Tennis clubs, coaches and keen players want to practise strokes without a partner. They need a portable, battery-driven tennis ball launching machine that one person can wheel onto a court and set from the far baseline. We are a sports-equipment distributor and will sell it under our own label through club shops. It therefore has to look finished, travel in a car, and come apart far enough for a dealer to change a battery or clear a jam.

It must throw flat shots, topspin and backspin, from soft feeds to hard drives and lobs. It must also move its aim from side to side between balls. It works outdoors in dry weather, among felt fluff and court dust. Our dealers already stock 24 V battery chargers (29.4 V, 2 A). It is a middle-priced product: cost matters, but not ahead of reliable feeding.

The maker assembles sports equipment. It has its own machining, sheet-metal, welding and coating, and regular suppliers of castings, forgings, extrusions, mouldings in plastic and rubber, sintered parts, electronics and catalogue parts.

| Need | Target or limit |
|---|---|
| Ball | 65.4 to 68.6 mm, 58 g |
| Ball speed | 25 to 125 km/h |
| Fastest feed | one ball every 2.5 s |
| Ball load | 120 balls, 70 N |
| Launch angle | 0 to 45° |
| Side aim | ±15°, full sweep between two balls |
| Running time | 4 h at a mean 60 W, 24 V supply |
| Size, handle stowed | 700 x 420 x 750 mm |
| Mass, empty | 25 kg |
| Pull handle in use | at least 750 mm above ground |
| Volume | 3,000 a year |

---

**What a shot asks for**

I aim for 140 km/h (38.9 m/s), to leave something over 125. A ball then carries 0.5 x 0.058 x 38.9² = 44 J. It gets this in about 3 ms, an estimate, so the launcher feels hundreds of newtons. I design each wheel for 470 N of squeeze and 470 N of recoil together, 660 N. The recoil impulse is 0.058 x 38.9 = 2.3 N s, which would move a 22 kg machine at only 0.10 m/s. With 7 kg of balls and without the 2 kg chassis, 27 kg or 265 N has to turn when the aim moves.

**1. Two wheels, one above the other**

- An air cannon reaches the speed but gives no spin by itself.
- One wheel against a plate rolls the ball at half its rim speed. 125 km/h would need about 11,400 rpm from a 116 mm wheel, and the spin would always go one way.
- Two counter-rotating wheels with separate speeds give flat shots and both spins.

The wheels are 116 mm with a 42 mm gap. At 7,600 rpm the rim runs at π x 0.116 x 127 = 46 m/s, or 166 km/h. I expect about 140 at the ball. A 100 mm wheel has only 143 at the rim, too little after the same loss. Wheels of 152 mm would make the stack 72 taller and use up almost the whole height limit.

Each wheel sits directly on a 24 V, 120 W motor. The shaft is 15 mm up to the hub and 12 mm inside it: 660 x 10 / 170 = 39 MPa at the shoulder. The front bearing sits about 8 behind the motor's face, and there the shaft sees 660 x 52 / 331 = 104 MPa. The core is die-cast aluminium, turned true, with a hollow-faced rubber tread cured on. Slots under the upper motor set the gap from 40 to 44 as the treads wear.

**2. The whole body turns for side aim**

If only the launcher turned, the shell's front, about 140 ahead of the wheel gap, would need a slot at least 145 wide at ±15°. The feeder would also have to follow. Instead the body turns on a low chassis, the slot stays 88 wide, and no cable crosses the joint.

Four ball castors carry the floor round a 12 mm pivot. With a rolling friction of 0.05, turning needs 265 x 0.05 x 0.187 = 2.5 N m. A 3.5 N m worm gear motor drives a slotted crank on a roller fixed to the chassis. The roller is 153 from the pivot and 96 from the motor shaft, so 3.5 x 153/96 gives about 5.5 N m, and 5.2 at the ends. The range is ±20° at 29°/s.

People will turn the machine by hand, so the crank slips in a clutch at about 5.5 N m. That puts 5.5/0.096 = 57 N on the shaft, 21.5 from the motor's face. The motor allows 80 N at 7.5. With its bushes about 2 and 30 behind the face, mine counts as 57 x 51.5/37.5 = 78 N, so the clutch's torque must be measured on the first machine. Above 5.6 N m, a thinner shim must ease its spring. A 60 mm crank would put 92 N there, well over the limit.

**3. The launcher tilts about the wheel gap**

The shot line then passes through the tilt axis, and the two motors balance each other. I estimate under 1 N m to hold the head. The same gear motor, through a 38 mm crank and an 80 mm lever, gives 3.5 x 80/38 = 7.4 N m before losses; I count on 6.5, at 22°/s. Travel is 0 to 50°. The worms hold both axes without brakes.

**4. One ball at a time, at every angle**

A moulded disc with four 74 mm pockets turns over a 78 mm drop hole. A quarter turn takes 2 s at 45°/s. A rubber finger breaks arches, and a spring leaf keeps the next ball out of the pocket over the hole.

The ball falls onto two rails in the head. Their tails slope 53°, so they still run downhill by 3° at 50° elevation. Their bend is concentric with the upper wheel, which presses the ball by 3.6 and rolls it into the gap.

The drop line is 145 behind the gap. A 67 mm ball clears the upper wheel by 145 - 79 sin(angle) - 58 - 33.5, which is 2.7 at 40° and -2.4 at 45°. A chute fixed under the deck would block the ball's way at 0°. So the head carries a bent deflector that keeps the ball 10 from the tread, and a bulkhead closes the path behind.

**5. A sheet-metal frame under a moulded skin**

At 3,000 a year, laser-cut and bent sheet avoids press tools. Floor, uprights and deck are 2 mm steel; the bulkhead is 2 mm aluminium. The head plates are 5 mm aluminium, and one drawing serves left and right.

Shell and hopper are 3 mm ABS mouldings with draft on their walls. The edges of the shell's wheel openings lean 4°, so that the mould can shut off on them. The feed disc is moulded too. Pins and hubs are turned. The elevation crank is sintered, which forms its D-bore directly.

**6. Bought parts and wiring**

- Five motors, a 24 V 14 Ah pack, sensors, a stop button and remote.
- A charging socket for the dealers' 29.4 V, 2 A chargers.
- Trolley wheels of 164 mm that stand 12 off the ground until the machine is tipped.
- A telescopic handle with 340 of travel.

Battery and board sit behind the rear panel. Launch motor leads are 1.5 mm² and cross the tilt axis in a slack loop. The other leads run up outside the uprights or behind the bulkhead, away from the ball. The main switch also cuts the control rail, so coasting wheels can't keep the gear motors running.

The main switch is small and sits low, so a red stop button stands beside the handle on the shell's rear wall. Its contacts hold in two relays on the board, one in each rail, and pressing it cuts all drives. When it is released, the controller starts paused.

**Making**

- Moulded plastic: shell, hopper, feed disc.
- Moulded rubber: treads, stirrer.
- Laser, and bent where needed: frame, rails, deflector, pan crank, link, leaf.
- Turned: pivot pin, trunnions, link post, hubs, axle.
- Die-cast: wheel cores. Sintered: elevation crank.

**Assembly and service**

1. Fit feet, castors and roller to the chassis.
2. Fit pan motor, clutch, battery and pivot pin to the floor.
3. Build the head and set its gap. Hang it between the uprights with bulkhead and deck.
4. Lower this frame onto the floor and add the elevation drive.
5. Join the chassis from below and lower the shell.
6. Add disc, stirrer, rear panel, handle, wheels and hopper.

The hopper is held by three snap pegs and pulls off to clear a jam. Four screws free the rear panel for the battery. Changing the pan motor means taking off shell and chassis and lifting the frame off the floor, the price of placing it low between the uprights.

**Check against the brief**

| Target | Verdict |
|---|---|
| Ball size | Met: pockets 74, drop hole 78, slot 88 |
| 25 to 125 km/h | To be tested; 21 to 140 expected at 24 V. A nearly empty pack gives 21 V and about 140 x 21 / 24 = 122.5, a miss, so the launch motors need a faster winding unless their speed curve shows more |
| Ball every 2.5 s | Missed after an empty pocket, the rest to be tested; the disc needs 2 s, but I expect about one pocket in ten empty, which makes 4 s. The feed motor must reach at least 180 / 2.5 = 72°/s at the same torque, so it grows, and a trial must show that no two pockets in a row stay empty at that speed, which would take 270 / 72 = 3.75 s |
| 120 balls, 70 N | Load allowed for; count missed, since I can place only 103 with the stirrer's sweep kept free. The hopper's walls must rise, within the 79 left under the height limit, until a trial filling takes 120 |
| 0 to 45° | Met: 0 to 50° |
| ±15° between balls | Met: ±20°; 30° takes about 1 s |
| Topspin and backspin | Met to 45°; the controller bars backspin above that, where a ball could graze the slot |
| 4 h | To be tested: 3.5 Ah cells make 14 Ah, and 24 x 14 / 60 = 5.6 h, or 4.5 h once the pack has aged to 80%. A 10 Ah pack would give 240 Wh / 60 W = 4.0 h, with no reserve for losses or ageing. Charging takes about 7 h |
| Size | Met: about 600 x 367 x 671, within 700 x 420 x 750 |
| Mass | Met as drawn: about 22.5 of 25 kg; the changes still to come must stay within the other 2.5 |
| Handle | Met only near upright: about 835; tipped back by more than about 22°, it drops below 750. It needs a further telescopic stage, its length set by a pulling trial |
| Middle price | Not costed: parts, tools and assembly must be priced before release, and the buyer asked for a target |
| Fluff and dust | Not shown: the elevation's light barrier lies open under the wheels, so it needs a shield, proved by a run in fluff and dust |
| Set from the far baseline | To be tested: the remote must reach about 24 m |

Weak spots, which I accept except for the first and the fifth:

- The hopper floor is nearly flat behind the disc, so a few balls stay in the rear corners. It must slope toward the disc there.
- At 50° the rails slope so little that a ball may need up to 1.8 s to reach the wheels, an estimate.
- The frame relies on the two squeezes cancelling and the recoil being brief. It isn't sized for 660 N held on one wheel.
- The shell's neck root is thick enough to sink, but the hopper hides it.
- Jammed balls can ask up to 7 N m of the disc for a moment, an estimate. That is all its motor has, so the controller reverses it on a jam. The faster feed motor must have a higher peak torque, set by measuring jams.
- Nothing is sealed against rain.

One hazard I don't accept: the launch slot admits a hand, as does a pocket over the drop hole once the hopper is off, and the wheels coast after the stop button or the main switch has cut the drives. Before release, a guard must cover the treads outside the ball's path and let no finger be drawn in under its edge, proved with a dummy hand. The stop button, the main switch and lifting the hopper must each cut all drives and brake the wheels.

The model that follows doesn't yet have the faster feed motor, a faster winding in the launch motors, the higher hopper with its sloping floor, the handle's further stage, the guard, the brake, the light barrier's shield or a switch under the hopper. The hopper's height and floor hold up its mould, and the rest must be settled before parts are ordered.

design.py (build123d, millimetres) builds the pieces and their assembly, and ends with product, the parts list, where each made piece names the folder of its shop programs. Its other words: bodies: what moves as one, the first standing still; joins: how the copies of a body hold; joints: a tree, each at 0 in the pose drawn; holds_by: the pair that keeps a setting, or hand, or load; flexible: thin and springy; stops: copies that meet at the end of a range; loops: pins that close a linkage; cables: drawn only; order: each copy with the way it comes from, and how far; show: about six seconds of the product at work; comes_out: pulls right out; along: threaded on before the wire is fixed; beside: lies by the product; in_place: wound, tied or threaded where it sits; carries: the load of its use; yearly: how many are made in a year; spec: the ratings, loads, sizes and flows of such a product; drives: what moves each axis; tools: tool points with their payload. Part 1 of 4:

FILE: design.py
import math
from functools import cache

from build123d import *


UP, DOWN = (Align.CENTER, Align.CENTER, Align.MIN), (Align.CENTER, Align.CENTER, Align.MAX)

# ---- Shell (front is -y, the pan axis is the origin)
WALL, INSIDE_R, SHUT_OFF = 3, 1.5, 4  # wall, its inside corners, and the lean of an opening's edge along the pull
SHELL_Z, SHELL_HALF, SHELL_REAR = 57, 171, 284  # lower edge: height, half width, rear wall
SIDE_DRAFT, REAR_DRAFT, DRAFT = 4.5, 1, 1
SHOULDER_R, CORNER_R, CROWN_R = 56, 20, 2500
DOME = [(-239, 10), (-237, 57), (-230, 136), (-218, 190), (-198, 242), (-170, 289), (-134, 330), (-90, 362), (-39, 384), (17, 397), (100, 403), (200, 399), (320, 386)]
PORT_W, PORT_Z0, PORT_Z1, PORT_TOP_R = 88, 124, 336, 35  # launch slot, and its upper corners as seen from the front
SKIRT_R, SKIRT_AT, SKIRT_RISE, SKIRT_BEVEL, SKIRT_EDGE, SKIRT_BLEND = 361, (135, -235), 6, 7, 12, 8  # raised side panel
AXLE_Y, AXLE_Z = 244, 94
GUARD_R, GUARD_X, GUARD_END, GUARD_EDGE, GUARD_BLEND, ARCH_R, ARCH_X = 97, 182, 6, 5, 6, 87, 131  # mudguard and wheel opening
SIDE_SCREW_Z, SIDE_SCREW_Y = 74, (-111, 122)
NECK_Y, NECK_Z, NECK_BLEND = 135, 405, 2
WELL_R, SPIGOT_H = 118, 14  # feeder well and the hopper's spigot
SEAT_R, SEAT_ANGLES = 154, (-90, 50, 130)  # three stepped seats, which stand clear of the neck
SEAT_D, LUG_D, SEAT_H, SEAT_ROUND = 32, 46, 32, 4.5  # each is a post on the shell under a wider lug on the hopper
SEAT_NECK, SEAT_HOLE, SEAT_BORE, SEAT_FLANGE, GROMMET_LIP = 12, 12.2, 8, 16, 2  # a grommet in each seat
DECK_Z = 362
HATCH_W, HATCH_Z0, HATCH_Z1, HATCH_RISE, INSERT_D = 88, 114, 316, 5, 5  # rear opening
HATCH_SCREWS = [(x, z) for x in (-36, 36) for z in (108, 322)]
BAR_SCREWS = [(x, z) for x in (-30, 30) for z in (76, 345)]

# ---- Hopper
HOPPER_Z, HOPPER_HALF, HOPPER_REAR, HOPPER_SIDE_DRAFT, HOPPER_REAR_DRAFT, BILGE_R = 660, 166, 329, 3, 2.5, 70
KEEL = [(-262, 715), (-246, 660), (-228, 609), (-199, 550), (-157, 495), (-99, 452), (-24, 426), (60, 417), (140, 415), (240, 416), (360, 420)]
RIM = [(-300, 681), (-250, 669), (-150, 646), (0, 627), (150, 617), (250, 622), (380, 626)]
RIM_HALF, RIM_FRONT, RIM_REAR, RIM_H, RIM_FRONT_R, RIM_REAR_R, RIM_EDGE = 182, -263, 345, 18, 91, 38, WALL + INSIDE_R  # the rim's outline, carried down its draft to the neck
SIGHT_W, SIGHT_ENDS = 32, ((-224, 599), (-84, 445))
COLLAR_Z, COLLAR_R = NECK_Z + GROMMET_LIP, 125
PEG_BULB, PEG_NOSE, PEG_RAMP, PEG_LEAD, PEG_L, PEG_THREAD = 8.5, 6, 1.5, 4, 14, 8  # pegs that catch under the grommets
BAR_WINDOW = (167, 31, 292)  # width, depth and y of the draw bar's window
SHIELD_Z, SHIELD_SEAT, SHIELD_LIP, SHIELD_TONGUE, SHIELD_SLOPE, SHIELD_W, SHIELD_T, SHIELD_BEND_R = 441.5, (-50, -28), 22, 103, 6, 70, 0.8, 4  # spring leaf over the drop hole
SHIELD_SCREW_X, SHIELD_SCREW_Y, SHIELD_RIB_END, SHIELD_PILOT = 28, -39, 2, 10
TAPPING_PILOT, TAPPING_BOSS = 2.6, 8  # for 3.5 screws

# ---- Sheet metal and fasteners
SHEET, PLATE, BEND_R, SEAT_EDGE = 2, 3, 2, 0.3
BEND = SHEET + BEND_R  # outside radius of the frame's bends
CLEAR = {3: 3.4, 4: 4.5, 5: 5.5, 6: 6.6, 8: 8.5, 10: 10.5}  # clearance holes
PITCH = {3: 0.5, 4: 0.7, 5: 0.8, 6: 1, 8: 1.25, 10: 1.5}
BUTTON_HEAD = {3: (5.7, 1.65, 2), 4: (7.6, 2.2, 2.5), 5: (9.5, 2.75, 3)}  # ISO 7380: diameter, height, key
LOCK_NUT = {4: (7, 3.2, 5), 6: (10, 5.2, 7), 8: (13, 6.8, 9.2), 10: (16, 8.4, 11.4)}  # ISO 10511: flats, hexagon, height
PRESS_NUT = {3: (4.2, 6.3, 1.5), 4: (5.4, 7.9, 2), 5: (6.4, 8.7, 2)}  # hole, body, height
SHELL_STANDOFF_D = 7.1  # self-clinching, M4
COUNTERSINK = 11.2  # ISO 10642 M5
TAB_W, TAB_PLAY, RELIEF = 10, 0.4, 3  # tabs that locate the uprights in the floor
GROMMET_NECK, GROMMET_HOLE, GROMMET_BORE, GROMMET_FLANGE = 20, 20.2, 15, 25
P_CLIP = {3: (10, 1.2, 4.4, 9.5), 13: (12, 1.4, 5.3, 14.5)}  # by cable: width, band, hole, from cable to screw

# ---- Chassis and pan joint
FOOT_X, FOOT_Y, FOOT_D, FOOT_H, ROLLER_CUP = 122, 142, 50, 25, 36
FOOT_WEB, ROLLER_BALL, ROLLER_H, ROLLER_LIP, ROLLER_STEM = 6, 22, 29.5, 22, 20
CHASSIS_LIP, FLAG_W, FLAG_H = 15, 10, 8  # flanges, and the pan's home flag on one of them
VENT_D, CHASSIS_VENT_D, VENT_PITCH = 24, 30, 40
FLOOR_Z = FOOT_H + SHEET + ROLLER_H
FLOOR_TOP = FLOOR_Z + SHEET
PAN_RANGE, PAN_STOP, STOP_HEAD, STOP_EAR = 20, 20.5, 10, (16, 10.5)  # a screw's head meets two ears of the chassis
PAN_MOTOR_R, PAN_ROLLER_R, PAN_CRANK_ANGLE, PAN_CAN_ANGLE = 57, 153, 60, 115  # motor shaft and roller lie on one ray from the pivot; the way the motor's can points
PAN_CRANK_END, PAN_SLOT_PLAY, PAN_SLOT_SPARE = 14, 0.3, 1.5
CRANK_R, CRANK_AT, CRANK_T, CRANK_HUB, CRANK_END, CRANK_PLAY = 38, 5, 12, 22, 14, 0.06
PAN_ROLLER_D, PAN_ROLLER_BORE, PAN_ROLLER_L, PAN_SHOULDER, LINK_SHOULDER = 14, 8.1, 15.5, 16, 10
CLUTCH_D, CLUTCH_BARREL, CLUTCH_NECK, CLUTCH_FLANGE, CLUTCH_END, CLUTCH_SCREW_AT, LINING_T = 40, 20, (24, 13), 3, 1.5, 6, 1
DISC_SPRING_BORE, DISC_SPRING_T, DISC_SPRING_FITTED = 20.4, 1, 1.3  # DIN 2093 C 40, 2.3 high when free
SHIM_D, SHIM_T = 28, 1  # DIN 988
CIRCLIP_T, CIRCLIP_GROOVE, CIRCLIP_BACK, CIRCLIP_LUG, CIRCLIP_GAP = 1.2, (19, 1.3), 2.6, 4, 3.6  # DIN 471, 20 mm
SHOULDER_NECK, SHOULDER_THREAD, SHOULDER_HOLE = 2.6, 11, 6.2  # ISO 7379, 8 x M6
THRUST_BORE, THRUST_OD, THRUST_H, THRUST_BALL = 12, 26, 9, 4.76  # bearing 51101
PIVOT_COLLAR, PIVOT_STUD, PIVOT_PLAY, PIVOT_EDGE = 26, 18, 0.2, 1
HUB_D, HUB_BORE, HUB_FLANGE, HUB_T, HUB_H, HUB_PILOT, HUB_PCD = 24, 14, 48, 4, 8, 18, 38

# ---- Floor, uprights and deck
FLOOR_FRONT, FLOOR_CORNER, FLOOR_LIP = -222, 48, 22
SIDE_FLANGE, CHEEK = (-170, 146), (160, 272)  # along y
CHEEK_X, CHEEK_H, BACK_FLANGE_W, BACK_FLANGE_H = 138, 102, 256, 30
UPRIGHT_X, UPRIGHT_LIP, UPRIGHT_SCREW_X = 56, 22, 71
UPRIGHT_FEET = {-1: (-105, 60, 205), 1: (-80, -50, 205)}  # screws along y, by side
UPRIGHT_TOP, DECK_SCREW_Y = (15, 255), (28, 242)
UPRIGHT_FRONT, UPRIGHT_FRONT_LIP = ((-4, 356), (-200, 76)), 14  # the link upright's flanged front edge
UPRIGHT_GROMMETS = {-1: [(235, 250)], 1: [(235, 235), (235, 275)]}
DECK_R, DECK_HALF, DROP_D = 124, 84, 78
BULKHEAD_Y, BULKHEAD_Z, BULKHEAD_SCREW_Y, BULKHEAD_SCREW_Z = 130, (66, 354), 145, (78, 341)
BULKHEAD_SLOT_W, BULKHEAD_SLOT_Z = 8, (128, 309)  # the rails' tails swing through it

# ---- Worm gear motor 58 x 40: pan, elevation and feed
GEAR_L, GEAR_W, GEAR_H, GEAR_END, GEAR_CAN, GEAR_CAN_L, ENCODER_L = 58, 40, 33, 18, 31.5, 52, 12
GEAR_SHAFT, GEAR_FLAT, GEAR_STEP, GEAR_OUT, GEAR_BOSS, GEAR_THREAD = 8, 7, 3, 15, 13, 6
NOSE_D = 14  # on each hub, to stop on the step where the shaft's flat ends
GEAR_HOLES = [(x, y) for x in (-35, 13) for y in (-15, 15)]

# ---- Launch head, in its own frame: u runs back from the wheel gap and v up
BALL_D = 67  # tennis ball, ITF 65.4 to 68.6
NIP_Y, NIP_Z, ELEVATION, ELEVATION_MAX, OVERTRAVEL = -75, 205, 10, 50, 1.5
WHEEL_D, WHEEL_W, TREAD_R, GAP, GAP_SETTING = 116, 44, 60, 42, 2
WHEEL_V = (WHEEL_D + GAP) / 2
CORE_D, CORE_W, CORE_RIM, CORE_WEB, CORE_FILLET, CORE_HUB, CORE_HUB_L, CORE_WINDOW, CORE_STOCK, CAST_DRAFT = 108, 40, 2.5, 4, 2, 22, 20, 14, 0.5, 2
MOTOR_D, MOTOR_L, MOTOR_CAP, MOTOR_PILOT, MOTOR_PILOT_H, MOTOR_PCD, MOTOR_JOURNAL, MOTOR_SHAFT = 63, 86, 8, 25, 2.5, 50, 15, 12
KEY_W, KEY_L, KEY_DEPTH, KEYWAY_DEPTH = 4, 16, 2.5, 1.8  # DIN 6885
HEAD_X, HEAD_T, LOBE_R, EAR_R, HOME_TAB, GUIDE_AT = 39, 5, 40, 10, 141, (66, 138)  # the plates are the chute's walls too
TIE_D, TIE_AT, TIE_THREAD = 10, [(-89, -50), (-89, 50)], 14  # 26 from the treads, so that no finger is drawn in
RAIL_X, RAIL_CENTRE, RAIL_R, RAIL_W, RAIL_END, RAIL_SLOPE, RAIL_TAIL = 21, (0, WHEEL_V), 114, 26, 24, ELEVATION_MAX + 3, 145
RAIL_BAR_R, RAIL_BAR_ANGLE, RAIL_BAR_UP, RAIL_BAR_D, RAIL_BAR_SHORT, RAIL_SPACER_D = 130, -50, 80, 13, 0.3, 16
DEFLECTOR_R, DEFLECTOR_LEAN, DEFLECTOR_RAMP, DEFLECTOR_END, DEFLECTOR_LIP = 66, 30, 39, 25, 20  # ramp and back lie DEFLECTOR_R from the upper wheel's axis
DEFLECTOR_STUD_R, DEFLECTOR_STUD_Y, DEFLECTOR_STUD_L = 53, (-4, 16), 15
TRUNNION_COLLAR, TRUNNION_FLANGE, TRUNNION_T, TRUNNION_PILOT, TRUNNION_PCD, TRUNNION_EDGE, HEAD_PLAY, HEAD_WASHER_T = 20, 38, 6, 10, 28, 0.8, 0.2, 2.5
ROCKER_R, POST_D, POST_L, POST_STUD, LINK_L, LINK_W, LINK_EYE, LINK_BUSH = 80, 12, 22, 14, 148, 20, 10, 7.5
TILT_AXIS, BRACKET_Y, BRACKET_H, BRACKET_SCREW_Y = (65, 87), (35, 115), 50, (48, 102)

# ---- Feeder
DISC_R, DISC_H, DISC_WALL, DISC_CLEAR, POCKET_D, POCKET_R, FUNNEL, FUNNEL_H = 114, 54, 2.5, 4, 74, 65, 6, 12  # its top is level with the hopper's floor
DISC_HUB_D, DISC_HUB_H, DISC_PILOT, DISC_PCD, DISC_CUP_R, SET_SCREW_AT = 30, 14, 11, 20, 17, 5
STIRRER_FOOT, STIRRER_PLUG, STIRRER_STEM, STIRRER_KNEE, STIRRER_SCREW_R, STIRRER_PILOT = 6, 25, 24, 22, 24, 11
STIRRER_L, STIRRER_LEAN, STIRRER_ROOT, STIRRER_TIP = 115, 70, 22, 15
BALL_SENSOR_Z = 335

# ---- Transport wheels and draw bar
TYRE_D, TYRE_W, TYRE_X, RIM_D, CAP_D, SPOKE_ANGLE = 164, 38, 161, 132, 130, 48
CAP_FACE = [(0, 3.5), (49, -4.5), (58, -1.5), (CAP_D / 2, -1.5)]  # radius, and height over the tyre's side: domed middle, dish and rolled rim
CAP_WINDOW, CAP_WINDOW_ANGLE, CAP_WINDOW_R = (22, 47), 26, 4  # five windows: from and to radius, half the angle, corners
CAP_T, CAP_SEAT, CAP_SKIRT, CAP_OVERSIZE, RIM_WALL = 4, 4, 8, 0.2, 3
AXLE_D, AXLE_STUD, AXLE_EDGE, WHEEL_BOSS = 12, 14, 0.8, 23.5
BAR_X, BAR_TRAVEL, BAR_TUBE, GRIP_W, GRIP_D, GRIP_H, GRIP_BUTTON = 64, 340, (12, 16), 160, 26, 40, 48
BAR_OUT, BAR_SLEEVE, BAR_FOOT, BAR_TOP, BAR_BRACKET_T, BAR_PLUG, BAR_CAP = 14, (16, 20), 4, 396, 6, 36, 12

# ---- Battery, rear panel and board
BATTERY, BATTERY_Y, BATTERY_PLUG_Y, PAD_H, TRAY_LIP, TRAY_STUD_Y, STRAP_W, STRAP_T, STRAP_X = (74, 68, 135), 190, 20, 3, 22, 22, 20, 1.2, 41
STRAP_LAP = 37  # how far its two ends reach down the pack's sides
PANEL_W, PANEL_H, STANDOFF_L = 104, 232, 12
SWITCH_AT, LAMP_AT, FUSE_AT, CHARGE_AT = (-18, 168), (22, 168), (-18, 134), (22, 134)  # x and z
SWITCH_CUT, LAMP_D, FUSE_D, CHARGE_D, PANEL_DEPTHS = (28.5, 22), 16, 15, 16, (24, 34, 12)
HALT_AT, HALT_D, HALT_DEPTH, HALT_LEAD = (105, 272), 16, 28, 17  # stop button on the shell's rear wall: x and z, thread, depth, and how deep its lead leaves its side
BOARD_W, BOARD_H, BOARD_T, BOARD_R, BOARD_Z = 80, 120, 1.6, 2, 250
BOARD_HOLES = [(x, y) for x in (-35, 35) for y in (-55, 0, 55)]
SOCKETS = {"supply": (-15, -52), "control": (-35.2, -24), "aerial": (-26.5, 55), "lamp": (12, -55), "lower motor": (31, -36), "upper motor": (31, -14), "pan motor": (35, 14), "pan home": (35, 30),
           "ball sensor": (35, 42), "stop button": (20, 22), "feed motor": (0, 55), "elevation motor": (-35, 14), "elevation home": (-35, -12)}
HARNESS_X, HARNESS_Y = 86, 238  # where the cables rise beside the uprights and before the board
CLIP_Z, SAG_Z, FLOOR_LEAD_X, FLOOR_CLIP_Y = 200, 160, -50, (-20, 90)
PAN_LEAD_X, PAN_LEAD_Y, PAN_LEAD_Z, PAN_LOOP_X = 46, 168, 105, 105  # the pan motor's lead passes between battery and upright, and out through the window
SENSOR_GAP, SENSOR_LEG, SENSOR_H, SENSOR_HOLES = 10, 2.5, 10, 21  # slotted light barrier
AERIAL_SIZE, AERIAL_AT = (20, 80, 0.8), (150, 270)  # y and z on the shell's left wall, clear of the steel frame
REMOTE, REMOTE_AT = (46, 110, 18), (260, 40)

# ---- A full load of balls from the bottom up; the lowest lie where the turning stirrer pushes them, round and over its sweep
LOAD = [(87, 244, 452), (-86, 244, 452), (99, 30, 459), (-57, 0, 465), (-112, 38, 467), (45, -7, 472), (-8, -48, 476), (54, -73, 481), (-116, -27, 482), (-64, -83, 486),
        (-1, 135, 490), (-121, 285, 492), (121, 285, 492), (0, -113, 500), (-121, 215, 501), (121, 216, 502), (117, -81, 503), (121, -14, 504), (121, 68, 510), (3, 198, 511),
        (2, 71, 511), (-57, 103, 512), (-58, 171, 513), (63, 101, 514), (63, 168, 514), (-122, 83, 516), (-3, 5, 517), (62, -128, 519), (-122, -82, 520), (-122, 150, 521),
        (-60, 243, 521), (-72, 37, 521), (122, 134, 522), (65, 34, 522), (61, 237, 522), (-60, -29, 525), (-57, -136, 527), (63, -32, 533), (-4, -61, 542), (-124, -14, 547),
        (121, -129, 550), (0, -161, 551), (-118, -140, 554), (13, 121, 554), (-124, 265, 556), (124, 288, 559), (124, 23, 560), (-6, 242, 561), (124, -48, 561), (124, 187, 562),
        (-125, 199, 566), (-63, -82, 566), (-76, 136, 567), (-22, 176, 569), (70, -86, 571), (42, 196, 571), (63, -169, 572), (78, 139, 572), (1, 43, 572), (125, 91, 573),
        (-125, 48, 573), (60, 74, 575), (-60, 71, 577), (-65, -174, 581), (-70, 5, 582), (-126, -69, 585), (63, 8, 586), (-68, 241, 587), (9, -107, 589), (89, 240, 590),
        (3, -20, 594), (121, -168, 605), (-26, 119, 608), (-127, 148, 609), (127, -102, 611), (1, -190, 611), (-127, -9, 614), (-69, 181, 616), (-127, -159, 618), (28, 241, 618),
        (-49, -121, 619), (127, -15, 619), (84, 182, 623), (-74, -49, 623), (129, 133, 625), (68, -46, 625), (127, 290, 626), (-119, 225, 627), (12, 175, 627), (99, 63, 628),
        (55, -135, 629), (-119, 81, 631), (58, 120, 633), (-12, -68, 639), (-37, 4, 642), (29, 17, 643), (-55, 68, 644), (-123, -98, 645), (-89, -203, 651), (109, -203, 661),
        (1, 124, 669), (-73, -124, 681), (-37, -220, 689)]


def tan(degrees):
    return math.tan(math.radians(degrees))


def polar(radius, degrees, about=(0, 0)):
    return (about[0] + radius * math.cos(math.radians(degrees)), about[1] + radius * math.sin(math.radians(degrees)))


def leaning(origin, along, draft):
    """The plane of a wall that leans in by draft: x runs along it, y up it and z points out."""
    return Plane(Plane(origin, x_dir=along, z_dir=Vector(along).cross(Vector(0, 0, 1))).location * Rot(-draft, 0, 0))


SIDE_WALL = leaning((SHELL_HALF, 0, SHELL_Z), (0, 1, 0), SIDE_DRAFT)
REAR_WALL = leaning((0, SHELL_REAR, SHELL_Z), (-1, 0, 0), REAR_DRAFT)
SEATS = [polar(SEAT_R, a, (0, NECK_Y)) for a in SEAT_ANGLES]
SHIELD_REST = Plane(Pos(0, SHIELD_SEAT[1], SHIELD_Z) * Rot(-SHIELD_SLOPE, 0, 0))  # under the leaf's tongue
SHIELD_SCREWS = [(side * SHIELD_SCREW_X, SHIELD_SCREW_Y) for side in (-1, 1)]


def hull(profile, up, side, rear, shoulder, inset):
    """A crowned dome between drafted walls, less inset all round; up is 1 for the shell and -1 for the hopper."""
    span, line = 200, Edge.make_spline([Vector(*p) for p in profile])
    normals = [line.tangent_at(line.param_at_point(p)).rotate(Axis.Z, -90 * up) for p in profile]
    with BuildPart() as dome:
        for x in (-span, 0, span):
            points = [Vector(*p) + n * (inset + x * x / (2 * CROWN_R)) for p, n in zip(profile, normals)]
            with BuildSketch(Plane.YZ.offset(x)):
                with BuildLine():
                    Spline(*points)
                    Polyline(points[-1], (points[-1].X, points[0].Y), points[0])
                make_face()
        loft()
        for wall in (side, leaning((-side.origin.X, 0, side.origin.Z), (0, -1, 0), math.degrees(math.asin(side.z_dir.Z)))):
            split(bisect_by=wall.offset(-inset), keep=Keep.BOTTOM)
        fillet(dome.edges().sort_by(SortBy.LENGTH)[-2:], shoulder - inset)
        split(bisect_by=rear.offset(-inset), keep=Keep.BOTTOM)
        back = dome.faces().sort_by(Axis.Y)[-1]
        fillet(back.edges().sort_by(Axis.Z)[::up][1:], CORNER_R - inset)
    return dome.part


def taper(plane, sketch, height, draft=DRAFT):
    """A prism of the sketch on that plane which narrows along its height."""
    return Solid.extrude_taper((plane * sketch).face(), plane.z_dir * height, draft)


def seats(z, up, diameter, inset):
    """The three round seats with their ends at z, less inset all round; up is 1 for the shell's posts and -1 for the hopper's lugs."""
    radius = diameter / 2 - inset
    with BuildPart() as seat:
        Cone(radius + SEAT_H * tan(DRAFT), radius, SEAT_H, align=DOWN)
        fillet(seat.edges().sort_by(Axis.Z)[-1], SEAT_ROUND - inset)
    return [Plane((x, y, z - up * inset), x_dir=(0, 1, 0), z_dir=(0, 0, up)) * seat.part for x, y in SEATS]


def blended(dome, bosses, radius):
    """The dome with those bosses on it, each with a hollow blend round its root."""
    with BuildPart() as form:
        add(dome)
        add(bosses)
        fillet(form.edges(Select.NEW), radius)
    return form.part


def crown(inset):
    """The shell's dome with its seats and spigot, and the well of the feed disc."""
    deck, high = Plane((0, NECK_Y, DECK_Z), x_dir=(0, 1, 0)), NECK_Z + SPIGOT_H - DECK_Z
    spigot = [] if inset else [Solid.make_cone(WELL_R + WALL + high * tan(DRAFT), WELL_R + WALL, high, deck)]
    dome = blended(hull(DOME, 1, SIDE_WALL, REAR_WALL, SHOULDER_R, inset), seats(NECK_Z, 1, SEAT_D, inset) + spigot, NECK_BLEND + inset)
    with BuildPart() as form:
        add(dome)
        add(Solid.make_cone(WELL_R + inset - high * tan(DRAFT), WELL_R + inset, high, deck), mode=Mode.SUBTRACT)
        if inset:
            fillet(form.edges(Select.NEW), INSIDE_R)
    return form.part


def hatch_frame():
    """The raised frame and the four bosses that the rear panel is screwed to."""
    with BuildPart() as frame:
        add(taper(hatch_plane(-1), oblong(HATCH_W + 2 * WALL, HATCH_Z1 - HATCH_Z0 + 2 * WALL, 9), HATCH_RISE + 1))
        with Locations(*[on_rear(x, z, -1) for x, z in HATCH_SCREWS]):
            Cone(5 + (HATCH_RISE + 1) * tan(DRAFT), 5, HATCH_RISE + 1, align=UP)
        fillet(frame.edges(Select.NEW).filter_by(lambda e: e.bounding_box().size.Y > HATCH_RISE), WALL)
    return frame.part


def slot(length, width):
    with BuildSketch() as outline:
        SlotOverall(length, width)
    return outline.sketch


def oblong(length, width, radius):
    with BuildSketch() as outline:
        RectangleRounded(length, width, radius)
    return outline.sketch


def arch(radius, x0, x1):
    """A prism over the transport wheel, open below, whose legs spread for draft."""
    with BuildPart() as prism:
        with BuildSketch(Plane.YZ.offset(x0)):
            with BuildLine():
                top = CenterArc((AXLE_Y, AXLE_Z), radius, 2, 176)
                Polyline(top @ 1, top @ 1 + (top % 1) * AXLE_Z, top @ 0 - (top % 0) * AXLE_Z, top @ 0)
            make_face()
        extrude(amount=x1 - x0)
    return prism.part


def side_panel(inset):
    """The raised panel that runs from the lower edge into the mudguard."""
    run = SKIRT_BEVEL / SKIRT_RISE
    radius = SKIRT_R - inset * (math.hypot(1, run) - run)
    with BuildPart() as skirt:
        with Locations(SIDE_WALL.offset(-inset - SKIRT_RISE)):
            with Locations((SKIRT_AT[0], SKIRT_AT[1] - SHELL_Z)):
                Cone(radius + SKIRT_BEVEL, radius - SKIRT_BEVEL, 2 * SKIRT_RISE, align=UP)
        fillet(skirt.edges().filter_by(GeomType.CIRCLE).sort_by(SortBy.RADIUS)[0], SKIRT_EDGE - inset)
        split(bisect_by=Plane.XZ.offset(ARCH_R - AXLE_Y - 20), keep=Keep.TOP)
        split(bisect_by=Plane.XY.offset(SHELL_Z - 20))
    return skirt.part


def guard_blend(inset):
    """Side panel and mudguard with the hollow blends in which they run out into the side wall and its rear corner, on a block that lies just under these."""
    under, x, low = inset + 0.2, ARCH_X - 10, SHELL_Z - 20
    with BuildPart() as blend:
        with Locations((x, SKIRT_AT[0], low)):
            Box(GUARD_X - x, 1.5 * SKIRT_R, 2 * ARCH_R, align=(Align.MIN, Align.CENTER, Align.MIN))
        for wall in (SIDE_WALL, REAR_WALL):
            split(bisect_by=wall.offset(-under), keep=Keep.BOTTOM)
        fillet(blend.faces().sort_by(Axis.Y)[-1].edges().sort_by(Axis.X)[-1], CORNER_R - under)
        add(side_panel(inset))
        fillet(blend.edges(Select.NEW).sort_by(SortBy.LENGTH)[-1], SKIRT_BLEND + inset)
        add(arch(GUARD_R - inset, x, GUARD_X + 20).split(Plane.XY.offset(low)))
        fillet(blend.edges(Select.NEW).filter_by(lambda e: e.center().Z > AXLE_Z and e.center().X > x + 1), GUARD_BLEND + inset)
    return blend.part


@cache
def shell_form(inset):
    """The shell's outside, or with inset = WALL the room in it."""
    with BuildPart() as guard:
        add(guard_blend(inset))
        split(bisect_by=leaning((GUARD_X - inset, 0, SHELL_Z), (0, 1, 0), DRAFT), keep=Keep.BOTTOM)
        fillet(guard.faces().sort_by(Axis.X)[-1].edges().sort_by(Axis.Z)[1:], GUARD_EDGE - inset)
        split(bisect_by=REAR_WALL.offset(-GUARD_END - inset), keep=Keep.BOTTOM)
    with BuildPart() as form:
        add(crown(inset) if inset else blended(crown(0), hatch_frame(), INSIDE_R))
        add([guard.part, guard.part.mirror(Plane.YZ)])
        split(bisect_by=Plane.XY.offset(SHELL_Z - inset))
    return form.part


def on_rear(x, z, out=0):
    """A place on the rear wall, facing out."""
    return REAR_WALL.location * Pos(-x, z - SHELL_Z, out)


def hatch_plane(out):
    return Plane(on_rear(0, (HATCH_Z0 + HATCH_Z1) / 2, out))


def wheel_openings():
    with BuildPart() as opening:
        add(arch(ARCH_R, ARCH_X - 10, GUARD_X + 20))
        split(bisect_by=leaning((ARCH_X, 0, SHELL_Z), (0, 1, 0), -SHUT_OFF))
    return [opening.part, opening.part.mirror(Plane.YZ)]


def launch_slot():
    """The dome's slope draws its upper end out, so that end is fuller than a half round: the largest ball passes it by 8 at full elevation."""
    plane = Plane((0, -100, (PORT_Z0 + PORT_Z1) / 2), x_dir=(0, 0, 1), z_dir=(0, -1, 0))
    length, width = PORT_Z1 - PORT_Z0 - 1, PORT_W - 3
    with BuildSketch() as outline:
        SlotOverall(length, width)
        RectangleRounded(length / 2, width, PORT_TOP_R, align=(Align.MIN, Align.CENTER))
    return taper(plane, outline.sketch, 220, -DRAFT)


def hatch_opening():
    return taper(hatch_plane(-10), oblong(HATCH_W - 0.4, HATCH_Z1 - HATCH_Z0 - 0.4, 6), 100, -DRAFT)


def seat_holes():
    return [Solid.make_cylinder(SEAT_HOLE / 2, WALL + 2, Plane((x, y, NECK_Z - WALL - 1))) for x, y in SEATS]


def rear_holes():
    """Holes for the draw bar's screws, for the rear panel's M4 inserts and for the stop button."""
    return [Solid.make_cylinder(d / 2, HATCH_RISE + WALL + 2, Plane(on_rear(x, z, -WALL - 1))) for d, places in ((CLEAR[5], BAR_SCREWS), (INSERT_D, HATCH_SCREWS), (HALT_D + 0.3, [HALT_AT])) for x, z in places]


def side_screws(out=0):
    """The four places on the shell's lower edge, facing out; the rear pair lies on the raised panels."""
    right = [SIDE_WALL.location * Pos(y, SIDE_SCREW_Z - SHELL_Z, out + rise) for y, rise in zip(SIDE_SCREW_Y, (0, SKIRT_RISE))]
    return right + [Rot(0, 0, 180) * SIDE_WALL.location * Pos(-y, SIDE_SCREW_Z - SHELL_Z, out + rise) for y, rise in zip(SIDE_SCREW_Y, (0, SKIRT_RISE))]


def make_shell():
    with BuildPart() as shell:
        add(shell_form(0))
        add(shell_form(WALL), mode=Mode.SUBTRACT)
        add([*wheel_openings(), launch_slot(), hatch_opening(), *seat_holes(), *rear_holes()], mode=Mode.SUBTRACT)
        with Locations(*side_screws()):
            Hole(CLEAR[4] / 2, WALL + 1)
    return shell.part


def under_rim(drop):
    """All that lies more than drop below the wavy top of the hopper's rim."""
    with BuildPart() as room:
        with BuildSketch(Plane.YZ.offset(-250)):
            with BuildLine():
                wave = Spline(*[(y, z - drop) for y, z in RIM])
                Polyline(wave @ 1, (RIM[-1][0], 300), (RIM[0][0], 300), wave @ 0)
            make_face()
        extrude(amount=500)
    return room.part


def rim_prism(inset):
    with BuildSketch() as plan:
        with Locations((0, (RIM_FRONT + RIM_REAR) / 2)):
            Rectangle(2 * (RIM_HALF - inset), RIM_REAR - RIM_FRONT - 2 * inset)
        fillet(plan.vertices().group_by(Axis.Y)[0], RIM_FRONT_R - inset)
        fillet(plan.vertices().group_by(Axis.Y)[-1], RIM_REAR_R - inset)
    return taper(Plane.XY.offset(NECK_Z), plan.sketch, RIM[0][1] + RIM_H - NECK_Z)


def shield_seats():
    """Two ribs, each with a boss: the shield is screwed to their level part, and its tongue lifts off their sloping ends."""
    front = SHIELD_SEAT[0]
    with BuildPart() as seats:
        for x, y in SHIELD_SCREWS:
            add(taper(Plane((x, (front + SHIELD_RIB_END) / 2, SHIELD_Z), x_dir=(0, 1, 0), z_dir=(0, 0, -1)), slot(SHIELD_RIB_END - front, 1.8), 20, -DRAFT / 2))
            with Locations((x, y, SHIELD_Z)):
                Cone(TAPPING_BOSS / 2, TAPPING_BOSS / 2 - 0.3, 15, align=DOWN)
        split(bisect_by=SHIELD_REST, keep=Keep.BOTTOM)
    return seats.part


@cache
def hopper_form(inset):
    """The bowl's outside, or with inset = WALL the room in it."""
    side = leaning((HOPPER_HALF, 0, HOPPER_Z), (0, 1, 0), -HOPPER_SIDE_DRAFT)
    rear = leaning((0, HOPPER_REAR, HOPPER_Z), (-1, 0, 0), -HOPPER_REAR_DRAFT)
    collar = Solid.make_cone(COLLAR_R - inset, COLLAR_R - inset + 50 * tan(DRAFT), 50, Plane((0, NECK_Y, COLLAR_Z), x_dir=(0, 1, 0)))
    with BuildPart() as form:
        add(blended(hull(KEEL, -1, side, rear, BILGE_R, inset), [collar, *seats(COLLAR_Z, -1, LUG_D, inset)], NECK_BLEND + inset))
        if inset:
            add(shield_seats(), mode=Mode.SUBTRACT)
    return form.part


def rim_form(inset):
    """The outside of the turned-down rim, or with inset = WALL the channel under it; both run on below its edge."""
    with BuildPart() as rim:
        add(rim_prism(inset))
        add(under_rim(inset), mode=Mode.INTERSECT)
        fillet(max(rim.faces(), key=lambda f: f.normal_at().Z).edges(), RIM_EDGE - inset)
    return rim.part


@cache
def round_bowl(inset):
    """All that lies under the rim's top and round the bowl's room, or with inset = WALL under the rim's channel and round the bowl."""
    with BuildPart() as block:
        add(rim_form(inset))
        add(hopper_form(WALL - inset), mode=Mode.SUBTRACT)
        fillet(block.edges(Select.NEW), RIM_EDGE - inset)
    return block.part


def sight_slot():
    a, b = (Vector(0, *end) for end in SIGHT_ENDS)
    out = Vector(0, -1, -1).normalized()
    along = Vector(1, 0, 0).cross(out)
    return taper(Plane((a + b) / 2 - out * 20, x_dir=along, z_dir=out), slot(abs((a - b).dot(along)), SIGHT_W - 1), 70, -DRAFT)


def pilots(points, z, depth):
    """Cored holes for tapping screws, down from z."""
    return [Solid.make_cone(TAPPING_PILOT / 2 - 0.05, TAPPING_PILOT / 2 + 0.1, depth, Plane((*p, z - depth))) for p in points]


def floor_openings():
    width, depth, y = BAR_WINDOW
    screws = [Solid.make_cone(CLEAR[4] / 2, CLEAR[4] / 2 + 0.1, WALL + 2, Plane((*p, COLLAR_Z - 1))) for p in SEATS]
    return [taper(Plane((0, y, COLLAR_Z)), oblong(width, depth, 10), 30, -SHUT_OFF), *screws, *pilots(SHIELD_SCREWS, SHIELD_Z, SHIELD_PILOT)]


def make_hopper():
    with BuildPart() as hopper:
        add(round_bowl(0))
        add(round_bowl(WALL), mode=Mode.SUBTRACT)
        add(under_rim(RIM_H) - rim_prism(WALL + INSIDE_R), mode=Mode.SUBTRACT)
        add([sight_slot(), *floor_openings()], mode=Mode.SUBTRACT)
    return hopper.part


# ---- Sheet metal
def fold(plane, a, b, angle, thickness, radius):
    """Adds a bend along the edge a-b of a sheet that lies on plane, to the right of that edge; gives the plane of the flange, with y outward."""
    a, b = plane.from_local_coords(a), plane.from_local_coords(b)
    edge = Plane((a + b) / 2, x_dir=b - a, z_dir=plane.z_dir)
    axis = Axis(edge.origin + edge.z_dir * (radius + thickness if angle > 0 else -radius), edge.x_dir * math.copysign(1, angle))
    section = Face(Wire.make_polygon([a, b, b + edge.z_dir * thickness, a + edge.z_dir * thickness]))
    add(Solid.revolve(section, abs(angle), axis))
    origin = Vertex(edge.origin).rotate(axis, abs(angle)).center()
    return Plane(origin, x_dir=edge.x_dir, z_dir=edge.z_dir.rotate(Axis((0, 0, 0), axis.direction), abs(angle)))


def flange(plane, a, b, angle, length, corners=(3, 3), thickness=SHEET, bend_r=BEND_R):
    """Adds a bend and its flat leg, whose far corners are rounded."""
    leg = fold(plane, a, b, angle, thickness, bend_r)
    with BuildSketch() as outline:
        Rectangle(math.dist(a, b), length, align=(Align.CENTER, Align.MIN))
        for end, radius in zip((0, -1), corners):
            fillet(outline.vertices().group_by(Axis.Y)[-1].sort_by(Axis.X)[end], radius)
    extrude(leg * outline.sketch, thickness, dir=leg.z_dir)
    return leg


def bend_line(wall, inset, z):
    """How far from the middle a bend starts whose axis lies at height z and whose flange lies against the inside of that wall."""
    out = math.hypot(wall.z_dir.X, wall.z_dir.Y)
    return math.hypot(wall.origin.X, wall.origin.Y) - (inset + BEND + (z - wall.origin.Z) * wall.z_dir.Z) / out


def holes(places, diameter, depth=SHEET + 1):
    with Locations(*places):
        Hole(diameter / 2, depth)


def at(place, points, z=0):
    return [place * Pos(x, y, z) for x, y in points]


def ring(radius, count, start=0):
    return [polar(radius, start + 360 * k / count) for k in range(count)]


def facing(origin, z_dir, x_dir=None):
    return Plane(origin, x_dir=x_dir or ((0, 1, 0) if z_dir[0] else (1, 0, 0)), z_dir=z_dir).location


def crank_reach(pan):
    """How far from the pan motor's shaft the roller lies in the crank's slot, at that pan angle."""
    return math.dist(polar(PAN_MOTOR_R, pan), (PAN_ROLLER_R, 0))


# ---- Places
FLIP = Rot(180, 0, 0)
FEET = [(x, y) for x in (-FOOT_X, FOOT_X) for y in (-FOOT_Y, FOOT_Y)]
FLOOR = Pos(0, 0, FLOOR_Z)
DECK = Pos(0, NECK_Y, DECK_Z - SHEET)
HEAD = Pos(0, NIP_Y, NIP_Z) * Rot(-ELEVATION, 0, 0)
HEAD_OUT = HEAD_X + HEAD_T
DROP_Y = NECK_Y - POCKET_R
POST_AT = polar(ROCKER_R, ELEVATION_MAX / 2 - 90)
RAIL_KNEE = polar(RAIL_BAR_R, RAIL_SLOPE - 90, RAIL_CENTRE)
RAIL_BARS = [polar(RAIL_BAR_R, RAIL_BAR_ANGLE, RAIL_CENTRE), polar(RAIL_BAR_UP, RAIL_SLOPE, RAIL_KNEE)]
DEFLECTOR = HEAD * Pos(0, 0, WHEEL_V) * Rot(ELEVATION_MAX - 90, 0, 0) * Pos(0, 0, DEFLECTOR_R)  # its back is plumb at full elevation, and y runs down it
DEFLECTOR_STUDS = [polar(y, ELEVATION_MAX - 90, polar(DEFLECTOR_STUD_R, ELEVATION_MAX, (0, WHEEL_V))) for y in DEFLECTOR_STUD_Y]
TRUNNION_SCREWS = ring(TRUNNION_PCD / 2, 3, 90)
LINK_X = -HEAD_OUT - POST_L
PAN_MOTOR = facing((*polar(PAN_MOTOR_R, PAN_CRANK_ANGLE), FLOOR_TOP), (0, 0, -1), (*polar(-1, PAN_CAN_ANGLE), 0))
PAN_ROLLER_AT = polar(PAN_ROLLER_R, PAN_CRANK_ANGLE)
TILT_MOTOR = facing((LINK_X - LINK_SHOULDER - CRANK_T - CRANK_AT, *TILT_AXIS), (1, 0, 0), (0, -1, 0))
FEED_MOTOR = facing((0, NECK_Y, DECK_Z - SHEET), (0, 0, 1), (0, -1, 0))
BRACKET_X = TILT_MOTOR.position.X
BRACKET_SCREWS = [(BRACKET_X - 13, y) for y in BRACKET_SCREW_Y]
UPRIGHT_SCREWS = [(side * UPRIGHT_SCREW_X, y) for side in (-1, 1) for y in UPRIGHT_FEET[side]]
UPRIGHT_FOOT = {side: (screws[0] - 18, screws[-1] + 20) for side, screws in UPRIGHT_FEET.items()}
UPRIGHT_TABS = {side: (UPRIGHT_FRONT[1][0] + TAB_W / 2 if side < 0 else front - RELIEF - TAB_W / 2, back + RELIEF + TAB_W / 2) for side, (front, back) in UPRIGHT_FOOT.items()}
HUB_SCREWS = ring(HUB_PCD / 2, 3, 90)
HUBS = [Pos(0, 0, FLOOR_TOP)] + [facing((side * (UPRIGHT_X + SHEET), NIP_Y, NIP_Z), (side, 0, 0), (0, 0, side)) for side in (-1, 1)]  # pan, and the head's two bearings
STOP_R = (FOOT_Y + ROLLER_CUP / 2 + BEND - SHEET / 2) / math.cos(math.radians(PAN_STOP))
DECK_SCREWS = [(side * UPRIGHT_SCREW_X, y) for side in (-1, 1) for y in DECK_SCREW_Y]
TRAY_STUDS = [(0, BATTERY_Y - TRAY_STUD_Y), (0, BATTERY_Y + TRAY_STUD_Y)]
PAN_SENSOR = facing((FOOT_X + ROLLER_CUP / 2 + BEND - SHEET / 2, 0, FLOOR_Z), (0, 0, -1))
TILT_SENSOR = Pos(-HEAD_X - HEAD_T / 2, NIP_Y, FLOOR_TOP)
SENSOR_EARS = [(-SENSOR_HOLES / 2, 0), (SENSOR_HOLES / 2, 0)]
FLOOR_GROMMET = (PAN_SENSOR.position.X + 5, 35)
BULKHEAD = facing((0, BULKHEAD_Y, 0), (0, 1, 0), (-1, 0, 0))
BULKHEAD_SCREWS = [facing((side * UPRIGHT_X, BULKHEAD_SCREW_Y, z), (side, 0, 0)) for side in (-1, 1) for z in BULKHEAD_SCREW_Z]
MOTOR_CLIP = facing((UPRIGHT_X, BULKHEAD_SCREW_Y, CLIP_Z), (1, 0, 0), (0, 0, -1))
MOTOR_CLIP_SCREW = MOTOR_CLIP * Pos(P_CLIP[13][3], 0, 0)
FLOOR_CLIP_SCREWS = [(FLOOR_LEAD_X + P_CLIP[3][3], y) for y in FLOOR_CLIP_Y]
PANEL = hatch_plane(HATCH_RISE).location
BOARD = on_rear(0, BOARD_Z, HATCH_RISE + SHEET - STANDOFF_L) * Rot(0, 180, 0)


def on_head(x, point, side=1):
    """A place on the head at x, facing to that side."""
    return HEAD * facing((x, *point), (side, 0, 0))


def tilt_linkage():
    """Where the link's two pins lie, as y and z."""
    post = on_head(0, POST_AT).position
    dy, dz = post.Y - TILT_AXIS[0], post.Z - TILT_AXIS[1]
    span = math.hypot(dy, dz)
    angle = math.degrees(math.atan2(dz, dy) - math.acos((span ** 2 + CRANK_R ** 2 - LINK_L ** 2) / (2 * span * CRANK_R)))
    return (post.Y, post.Z), polar(CRANK_R, angle, TILT_AXIS), angle


def make_chassis():
    half_x, half_y = FOOT_X + ROLLER_CUP / 2, FOOT_Y + ROLLER_CUP / 2
    vents = [p.position for p in GridLocations(VENT_PITCH, VENT_PITCH, 5, 7)]
    with BuildPart() as chassis:
        with BuildSketch():
            RectangleRounded(2 * half_x, 2 * half_y, ROLLER_CUP / 2)
            with Locations(*[p for p in vents if p.length > VENT_PITCH + 1 and (p - PAN_ROLLER_AT).length > CHASSIS_VENT_D]):  # clear of pivot and roller
                Circle(CHASSIS_VENT_D / 2, mode=Mode.SUBTRACT)
        extrude(amount=SHEET)
        front, _ = (flange(Plane.XY, (-s * FOOT_X, s * half_y), (s * FOOT_X, s * half_y), 90, CHASSIS_LIP) for s in (-1, 1))
        _, right = (flange(Plane.XY, (s * half_x, s * FOOT_Y), (s * half_x, -s * FOOT_Y), 90, CHASSIS_LIP) for s in (-1, 1))
        with BuildSketch(right):
            with Locations((0, CHASSIS_LIP)):
                RectangleRounded(FLAG_W, 2 * FLAG_H, 1)  # home flag
        extrude(amount=SHEET)
        with BuildSketch(front):
            ear = STOP_R * math.sin(math.radians(PAN_STOP)) + (STOP_HEAD + STOP_EAR[0]) / 2
            with Locations((-ear, CHASSIS_LIP), (ear, CHASSIS_LIP)):
                RectangleRounded(STOP_EAR[0], 2 * STOP_EAR[1], 1)  # the pan's hard stops
        extrude(amount=SHEET)
        holes(FEET, CLEAR[8])
        holes([(0, 0)], 10.2)
        holes([PAN_ROLLER_AT], SHOULDER_HOLE)
    return chassis.part

def make_floor():
    side_x, back_y = (bend_line(wall, WALL, FLOOR_Z + BEND) for wall in (SIDE_WALL, REAR_WALL))
    cheek_x, well_y, nose_x = CHEEK_X - BEND, SIDE_FLANGE[1] + 4, side_x - FLOOR_CORNER
    right = [(side_x, FLOOR_FRONT), (side_x, well_y), (cheek_x, well_y), (cheek_x, back_y)]
    lanes = {0: (-150, -110, -70), 40: (-190, -150), 80: (-190, -150), 120: (-190, -90, -50, 200, 240), 20: (50, 90, 130)}  # clear of the rollers' track
    vents = {(s * x, y) for x, lane in lanes.items() for y in lane for s in (-1, 1)} - {(20, 50), (20, 90)}  # none under the pan's gearbox
    with BuildPart() as floor:
        with BuildSketch() as plan:
            Polygon(*right, *[(-x, y) for x, y in right[::-1]], align=None)
            fillet(plan.vertices().group_by(Axis.Y)[0], FLOOR_CORNER)
            fillet([v for v in plan.vertices() if math.dist((abs(v.X), v.Y), right[2]) < 0.1], 8)
            fillet([v for v in plan.vertices() if any(math.dist((abs(v.X), v.Y), corner) < 0.1 for corner in right[1::2])], 3)
            with Locations(*sorted(vents)):
                Circle(VENT_D / 2, mode=Mode.SUBTRACT)
            with Locations(*[(s * (STRAP_X + STRAP_T / 2), BATTERY_Y) for s in (-1, 1)]):
                SlotCenterToCenter(STRAP_W, 4, rotation=90, mode=Mode.SUBTRACT)
            with Locations(*[(s * (UPRIGHT_X + SHEET / 2), y) for s in (-1, 1) for y in UPRIGHT_TABS[s]]):
                Rectangle(SHEET + TAB_PLAY, TAB_W + TAB_PLAY, mode=Mode.SUBTRACT)
        extrude(amount=SHEET)
        flange(Plane.XY, (nose_x - 4, FLOOR_FRONT), (4 - nose_x, FLOOR_FRONT), 90, CHASSIS_LIP)
        flange(Plane.XY, (-BACK_FLANGE_W / 2, back_y), (BACK_FLANGE_W / 2, back_y), 90 + REAR_DRAFT, BACK_FLANGE_H)
        for s in (-1, 1):
            flange(Plane.XY, *[(s * side_x, y) for y in SIDE_FLANGE[::-s]], 90 + SIDE_DRAFT, FLOOR_LIP)
            flange(Plane.XY, *[(s * cheek_x, y) for y in CHEEK[::-s]], 90, CHEEK_H, (10, 70)[::s])  # carries the axle and shuts the wheel opening
        local = FLOOR.inverse()
        holes([(0, 0)], HUB_PILOT + 0.1)
        holes([(0, -STOP_R)], CLEAR[6])
        holes(HUB_SCREWS + FLOOR_CLIP_SCREWS + [local * p for p in side_screws(-WALL)[::2]], PRESS_NUT[4][0])
        holes([local * p for p in side_screws(-WALL - SKIRT_RISE)[1::2]], SHELL_STANDOFF_D)
        holes([local * on_rear(x, z, -WALL) for x, z in BAR_SCREWS[::2]], PRESS_NUT[5][0])
        holes(UPRIGHT_SCREWS + BRACKET_SCREWS, CLEAR[5])
        holes(TRAY_STUDS + at(local * PAN_MOTOR, GEAR_HOLES), CLEAR[4])
        holes([local * PAN_MOTOR], GEAR_BOSS + 1)
        holes(at(local * PAN_SENSOR, SENSOR_EARS) + at(local * TILT_SENSOR, SENSOR_EARS), PRESS_NUT[3][0])
        holes([FLOOR_GROMMET], GROMMET_HOLE)
        holes([local * facing((s * CHEEK_X, AXLE_Y, AXLE_Z), (1, 0, 0)) for s in (-1, 1)], AXLE_D + 0.3)
    return floor.part


def upright(side):
    """A side wall of the frame. The one beside the launch motors reaches the pivot with a nose, between their sweeps; the other has a flanged front edge and takes the head's side load."""
    low, high = FLOOR_TOP + BEND, DECK_Z - SHEET - BEND
    foot, (front_tab, back_tab) = UPRIGHT_FOOT[side], UPRIGHT_TABS[side]
    front, back = front_tab - TAB_W / 2, back_tab + TAB_W / 2
    nose = {1: [(UPRIGHT_TOP[0], high), (UPRIGHT_TOP[0], high - 10), (28, 305), (34, 214), (-25, 214), (-62, 235), (-104, 232), (-104, 183), (-26, 150), (-32, 85), (front, low + 12)], -1: UPRIGHT_FRONT}[side]
    windows = {1: [[(30, 92), (196, 92), (212, 315), (74, 315), (74, 185), (30, 150)]],
               -1: [[(-12, 92), (196, 92), (212, 325), (15, 325), (-35, 250), (-35, 190), (-12, 150)], [(-172, 82), (-35, 82), (-35, 106), (-155, 106)]]}[side]
    plane = Plane.YZ.offset(-SHEET if side < 0 else 0)
    with BuildPart() as wall:
        with BuildSketch(plane) as web:
            Polygon((front, low), (back, low), (back, 150), (UPRIGHT_TOP[1], 200), (UPRIGHT_TOP[1], high), *nose, align=None)
            fillet([v for v in web.vertices() if low + 1 < v.Y < high - 1], 8)
            with Locations((front_tab, low), (back_tab, low)):
                Rectangle(TAB_W, low - FLOOR_Z - 0.2, align=(Align.CENTER, Align.MAX))
            chamfer(web.vertices().group_by(Axis.Y)[0], 0.5)
            add([rounded_polygon(window, 10) for window in windows], mode=Mode.SUBTRACT)
            with Locations(*[(BULKHEAD_SCREW_Y, z) for z in BULKHEAD_SCREW_Z]):
                Circle(CLEAR[5] / 2, mode=Mode.SUBTRACT)
            with Locations(*UPRIGHT_GROMMETS[side]):
                Circle(GROMMET_HOLE / 2, mode=Mode.SUBTRACT)
            if side > 0:
                with Locations((DROP_Y, BALL_SENSOR_Z)):
                    Circle(12.3 / 2, mode=Mode.SUBTRACT)
            else:
                sweep_angle = ELEVATION_MAX + 2 * OVERTRAVEL - 2 * math.degrees(1 / ROCKER_R)
                SlotArc(Edge.make_circle(ROCKER_R, Plane((NIP_Y, NIP_Z, 0)), 270 - sweep_angle / 2, 270 + sweep_angle / 2), POST_D + 2, mode=Mode.SUBTRACT)  # its ends are the elevation's hard stops
        extrude(amount=SHEET)
        flange(plane, (foot[1], low), (foot[0], low), 90 * side, UPRIGHT_LIP)
        flange(plane, (UPRIGHT_TOP[0], high), (UPRIGHT_TOP[1], high), 90 * side, UPRIGHT_LIP)
        if side < 0:
            top, toe = (Vector(end) for end in UPRIGHT_FRONT)
            along = (top - toe).normalized()
            flange(plane, toe + along * 8, top - along * 8, -90, UPRIGHT_FRONT_LIP)
        hub = Pos(-side * UPRIGHT_X, 0, 0) * HUBS[1 if side < 0 else 2]
        holes([hub], HUB_PILOT + 0.1)
        holes(at(hub, HUB_SCREWS), PRESS_NUT[4][0])
        x = side * (UPRIGHT_SCREW_X - UPRIGHT_X)
        holes([(x, y, FLOOR_TOP) for y in UPRIGHT_FEET[side]] + [(x, y, DECK_Z - SHEET) for y in DECK_SCREW_Y], PRESS_NUT[5][0])
    return wall.part


def rounded_polygon(points, radius):
    with BuildSketch() as outline:
        Polygon(*points, align=None)
        fillet(outline.vertices(), radius)
    return outline.sketch


def make_motor_upright():
    return upright(1)


def make_link_upright():
    return upright(-1)


def make_bulkhead():
    """Braces the uprights, keeps the cables from the chute, and is the rear wall of the ball's way past the deflector."""
    x, (low, high) = UPRIGHT_X - BEND, BULKHEAD_Z
    can_x = PAN_MOTOR.position.X + (BULKHEAD_Y - PAN_MOTOR.position.Y) / tan(PAN_CAN_ANGLE)
    with BuildPart() as bulkhead:
        with BuildSketch():
            with Locations((0, low)):
                Rectangle(2 * x, high - low, align=(Align.CENTER, Align.MIN))
            with Locations((0, DECK_Z - SHEET), (-can_x, FLOOR_TOP)):
                RectangleRounded(GEAR_W + 10, 2 * GEAR_H + 8, 5, mode=Mode.SUBTRACT)  # pass the feed motor and the pan motor
            with Locations(*[(s * (RAIL_X + PLATE / 2), sum(BULKHEAD_SLOT_Z) / 2) for s in (-1, 1)]):
                SlotCenterToCenter(BULKHEAD_SLOT_Z[1] - BULKHEAD_SLOT_Z[0], BULKHEAD_SLOT_W, rotation=90, mode=Mode.SUBTRACT)
        extrude(amount=SHEET)
        for s in (-1, 1):
            flange(Plane.XY, *[(s * x, z) for z in BULKHEAD_Z[::-s]], 90, UPRIGHT_LIP)
        holes([BULKHEAD.inverse() * p for p in BULKHEAD_SCREWS + [MOTOR_CLIP_SCREW]], PRESS_NUT[5][0])
    return bulkhead.part


def make_deck():
    back = bend_line(REAR_WALL, WALL, DECK_Z - SHEET - BEND_R) - NECK_Y
    with BuildPart() as deck:
        with BuildSketch() as plan:
            Polygon((-DECK_HALF, -DECK_R), (DECK_HALF, -DECK_R), (DECK_HALF, back), (-DECK_HALF, back), align=None)
            fillet(plan.vertices(), 8)
            Circle(DECK_R - 1)
            with Locations((0, -POCKET_R)):
                Circle(DROP_D / 2, mode=Mode.SUBTRACT)
        extrude(amount=SHEET)
        flange(Plane.XY, (-HATCH_W / 2, back), (HATCH_W / 2, back), REAR_DRAFT - 90, UPRIGHT_LIP)
        local = DECK.inverse()
        holes([(0, 0)], GEAR_BOSS + 1)
        holes(at(local * FEED_MOTOR, GEAR_HOLES), CLEAR[4])
        holes([(x, y - NECK_Y) for x, y in DECK_SCREWS], CLEAR[5])
        holes([local * on_rear(x, z, -WALL) for x, z in BAR_SCREWS[1::2]], PRESS_NUT[5][0])
    return deck.part


def make_motor_bracket():
    low = FLOOR_TOP + BEND
    with BuildPart() as bracket:
        with BuildSketch(Plane.YZ) as web:
            with Locations((BRACKET_Y[0], low)):
                Rectangle(BRACKET_Y[1] - BRACKET_Y[0], BRACKET_H, align=(Align.MIN, Align.MIN))
            fillet(web.vertices().group_by(Axis.Y)[-1], 6)
        extrude(amount=SHEET)
        flange(Plane.YZ, (BRACKET_Y[1], low), (BRACKET_Y[0], low), -90, UPRIGHT_LIP)
        motor = Pos(-BRACKET_X, 0, 0) * TILT_MOTOR
        holes([motor], GEAR_BOSS + 1)
        holes(at(motor, GEAR_HOLES), CLEAR[4])
        holes([(x - BRACKET_X, y, FLOOR_TOP) for x, y in BRACKET_SCREWS], PRESS_NUT[5][0])
    return bracket.part


def make_battery_tray():
    x, y = BATTERY[0] / 2 + 0.5 - BEND_R, BATTERY[1] / 2 + 0.5 - BEND_R
    with BuildPart() as tray:
        with BuildSketch():
            RectangleRounded(2 * x, 2 * y, 3)
        extrude(amount=SHEET)
        for s in (-1, 1):
            flange(Plane.XY, (-s * (x - 4), s * y), (s * (x - 4), s * y), 90, TRAY_LIP)
            flange(Plane.XY, (s * x, s * (y - 4)), (s * x, -s * (y - 4)), 90, TRAY_LIP)
        holes([(0, -TRAY_STUD_Y), (0, TRAY_STUD_Y)], 4)
    return tray.part


def on_panel(point):
    return (-point[0], point[1] - (HATCH_Z0 + HATCH_Z1) / 2)


def make_rear_panel():
    with BuildPart() as panel:
        with BuildSketch():
            RectangleRounded(PANEL_W, PANEL_H, 8)
            with Locations(on_panel(SWITCH_AT)):
                Rectangle(*SWITCH_CUT, mode=Mode.SUBTRACT)
        extrude(amount=SHEET)
        holes([on_panel(p) for p in HATCH_SCREWS], CLEAR[4])
        holes([on_panel((x, BOARD_Z + y)) for x, y in BOARD_HOLES], PRESS_NUT[3][0])
        for point, thread in ((LAMP_AT, LAMP_D), (FUSE_AT, FUSE_D), (CHARGE_AT, CHARGE_D)):
            holes([on_panel(point)], thread + 0.3)
    return panel.part


def make_shield():
    """Its tongue keeps the next ball out of the pocket over the drop hole, and gives way to one that is half in. Its lip meets the hopper's floor, so that balls roll over it."""
    half, (front, back) = SHIELD_W / 2, SHIELD_SEAT
    with BuildPart() as shield:
        with BuildSketch():
            with Locations((0, (front + back) / 2)):
                Rectangle(SHIELD_W, back - front)
        extrude(amount=SHIELD_T)
        flange(Plane.XY, (half, front), (-half, front), SHIELD_SLOPE, SHIELD_LIP, (8, 8), SHIELD_T, SHIELD_BEND_R)
        flange(Plane.XY, (-half, back), (half, back), -SHIELD_SLOPE, SHIELD_TONGUE, (half - 2, half - 2), SHIELD_T, SHIELD_BEND_R)
        holes(SHIELD_SCREWS, 4)
    return shield.part


def belt(circles):
    """The outline that a band takes round circles (u, v, radius), listed counter-clockwise."""
    runs = []
    for (u0, v0, r0), (u1, v1, r1) in zip(circles, circles[1:] + circles[:1]):
        out = math.degrees(math.atan2(v1 - v0, u1 - u0) - math.acos((r0 - r1) / math.hypot(u1 - u0, v1 - v0)))
        runs.append((polar(r0, out, (u0, v0)), polar(r1, out, (u1, v1))))
    with BuildSketch() as outline:
        with BuildLine():
            for (a, b), (c, _) in zip(runs, runs[1:] + runs[:1]):
                TangentArc(b, c, tangent=Line(a, b) % 1)
        make_face()
    return outline.sketch


def both_faces(points, thickness, plane=Plane.XY):
    """Those places on the top of a plate that lies on plane, and then under it."""
    return at(plane.location, points, thickness), [p * FLIP for p in at(plane.location, points)]


def bush_seats(points, diameter, thickness, plane=Plane.XY):
    """H7 holes in plate, with a lead-in on both faces."""
    for places in both_faces(points, thickness, plane):
        with Locations(*places):
            CounterSinkHole(diameter / 2, diameter / 2 + SEAT_EDGE, thickness, 90)


def trunnion_countersinks():
    """Three in each face of the head plate, which serves as the left and as the right one."""
    return at(Pos(0, 0, HEAD_T) * Rot(0, 0, 180), TRUNNION_SCREWS) + both_faces(TRUNNION_SCREWS, HEAD_T)[1]


def make_head_plate():
    with BuildPart() as plate:
        with BuildSketch():
            add(belt([(0, -WHEEL_V, LOBE_R), *[(*p, EAR_R + 4) for p in RAIL_BARS], (*GUIDE_AT, EAR_R), (0, WHEEL_V, LOBE_R + GAP_SETTING), *[(*p, EAR_R) for p in TIE_AT[::-1]]]))
            with Locations(Rot(0, 0, -OVERTRAVEL / 2) * Pos(0, 20 - HOME_TAB)):
                RectangleRounded(FLAG_W, 40, 2)  # home flag: it darkens its barrier all the way to the lower stop, so home is sought downward from light and upward from dark, and no stop is met
            for points, diameter in (([(0, 0)], MOTOR_PILOT + 0.2), (ring(MOTOR_PCD / 2, 4, 45), CLEAR[5])):
                with Locations(*[(u, v - WHEEL_V) for u, v in points]):
                    Circle(diameter / 2, mode=Mode.SUBTRACT)
                with Locations(*[(u, v + WHEEL_V) for u, v in points]):
                    SlotCenterToCenter(2 * GAP_SETTING, diameter, rotation=90, mode=Mode.SUBTRACT)  # sets the gap from 40 to 44, as the treads wear
        extrude(amount=HEAD_T)
        bush_seats([(0, 0)], TRUNNION_PILOT, HEAD_T)
        with Locations(*trunnion_countersinks()):
            CounterSinkHole(CLEAR[5] / 2, COUNTERSINK / 2, HEAD_T, 90)
        holes(TIE_AT + RAIL_BARS, CLEAR[5], HEAD_T)
        holes([POST_AT], 6.2, HEAD_T)
        holes(DEFLECTOR_STUDS, CLEAR[4], HEAD_T)
    return plate.part
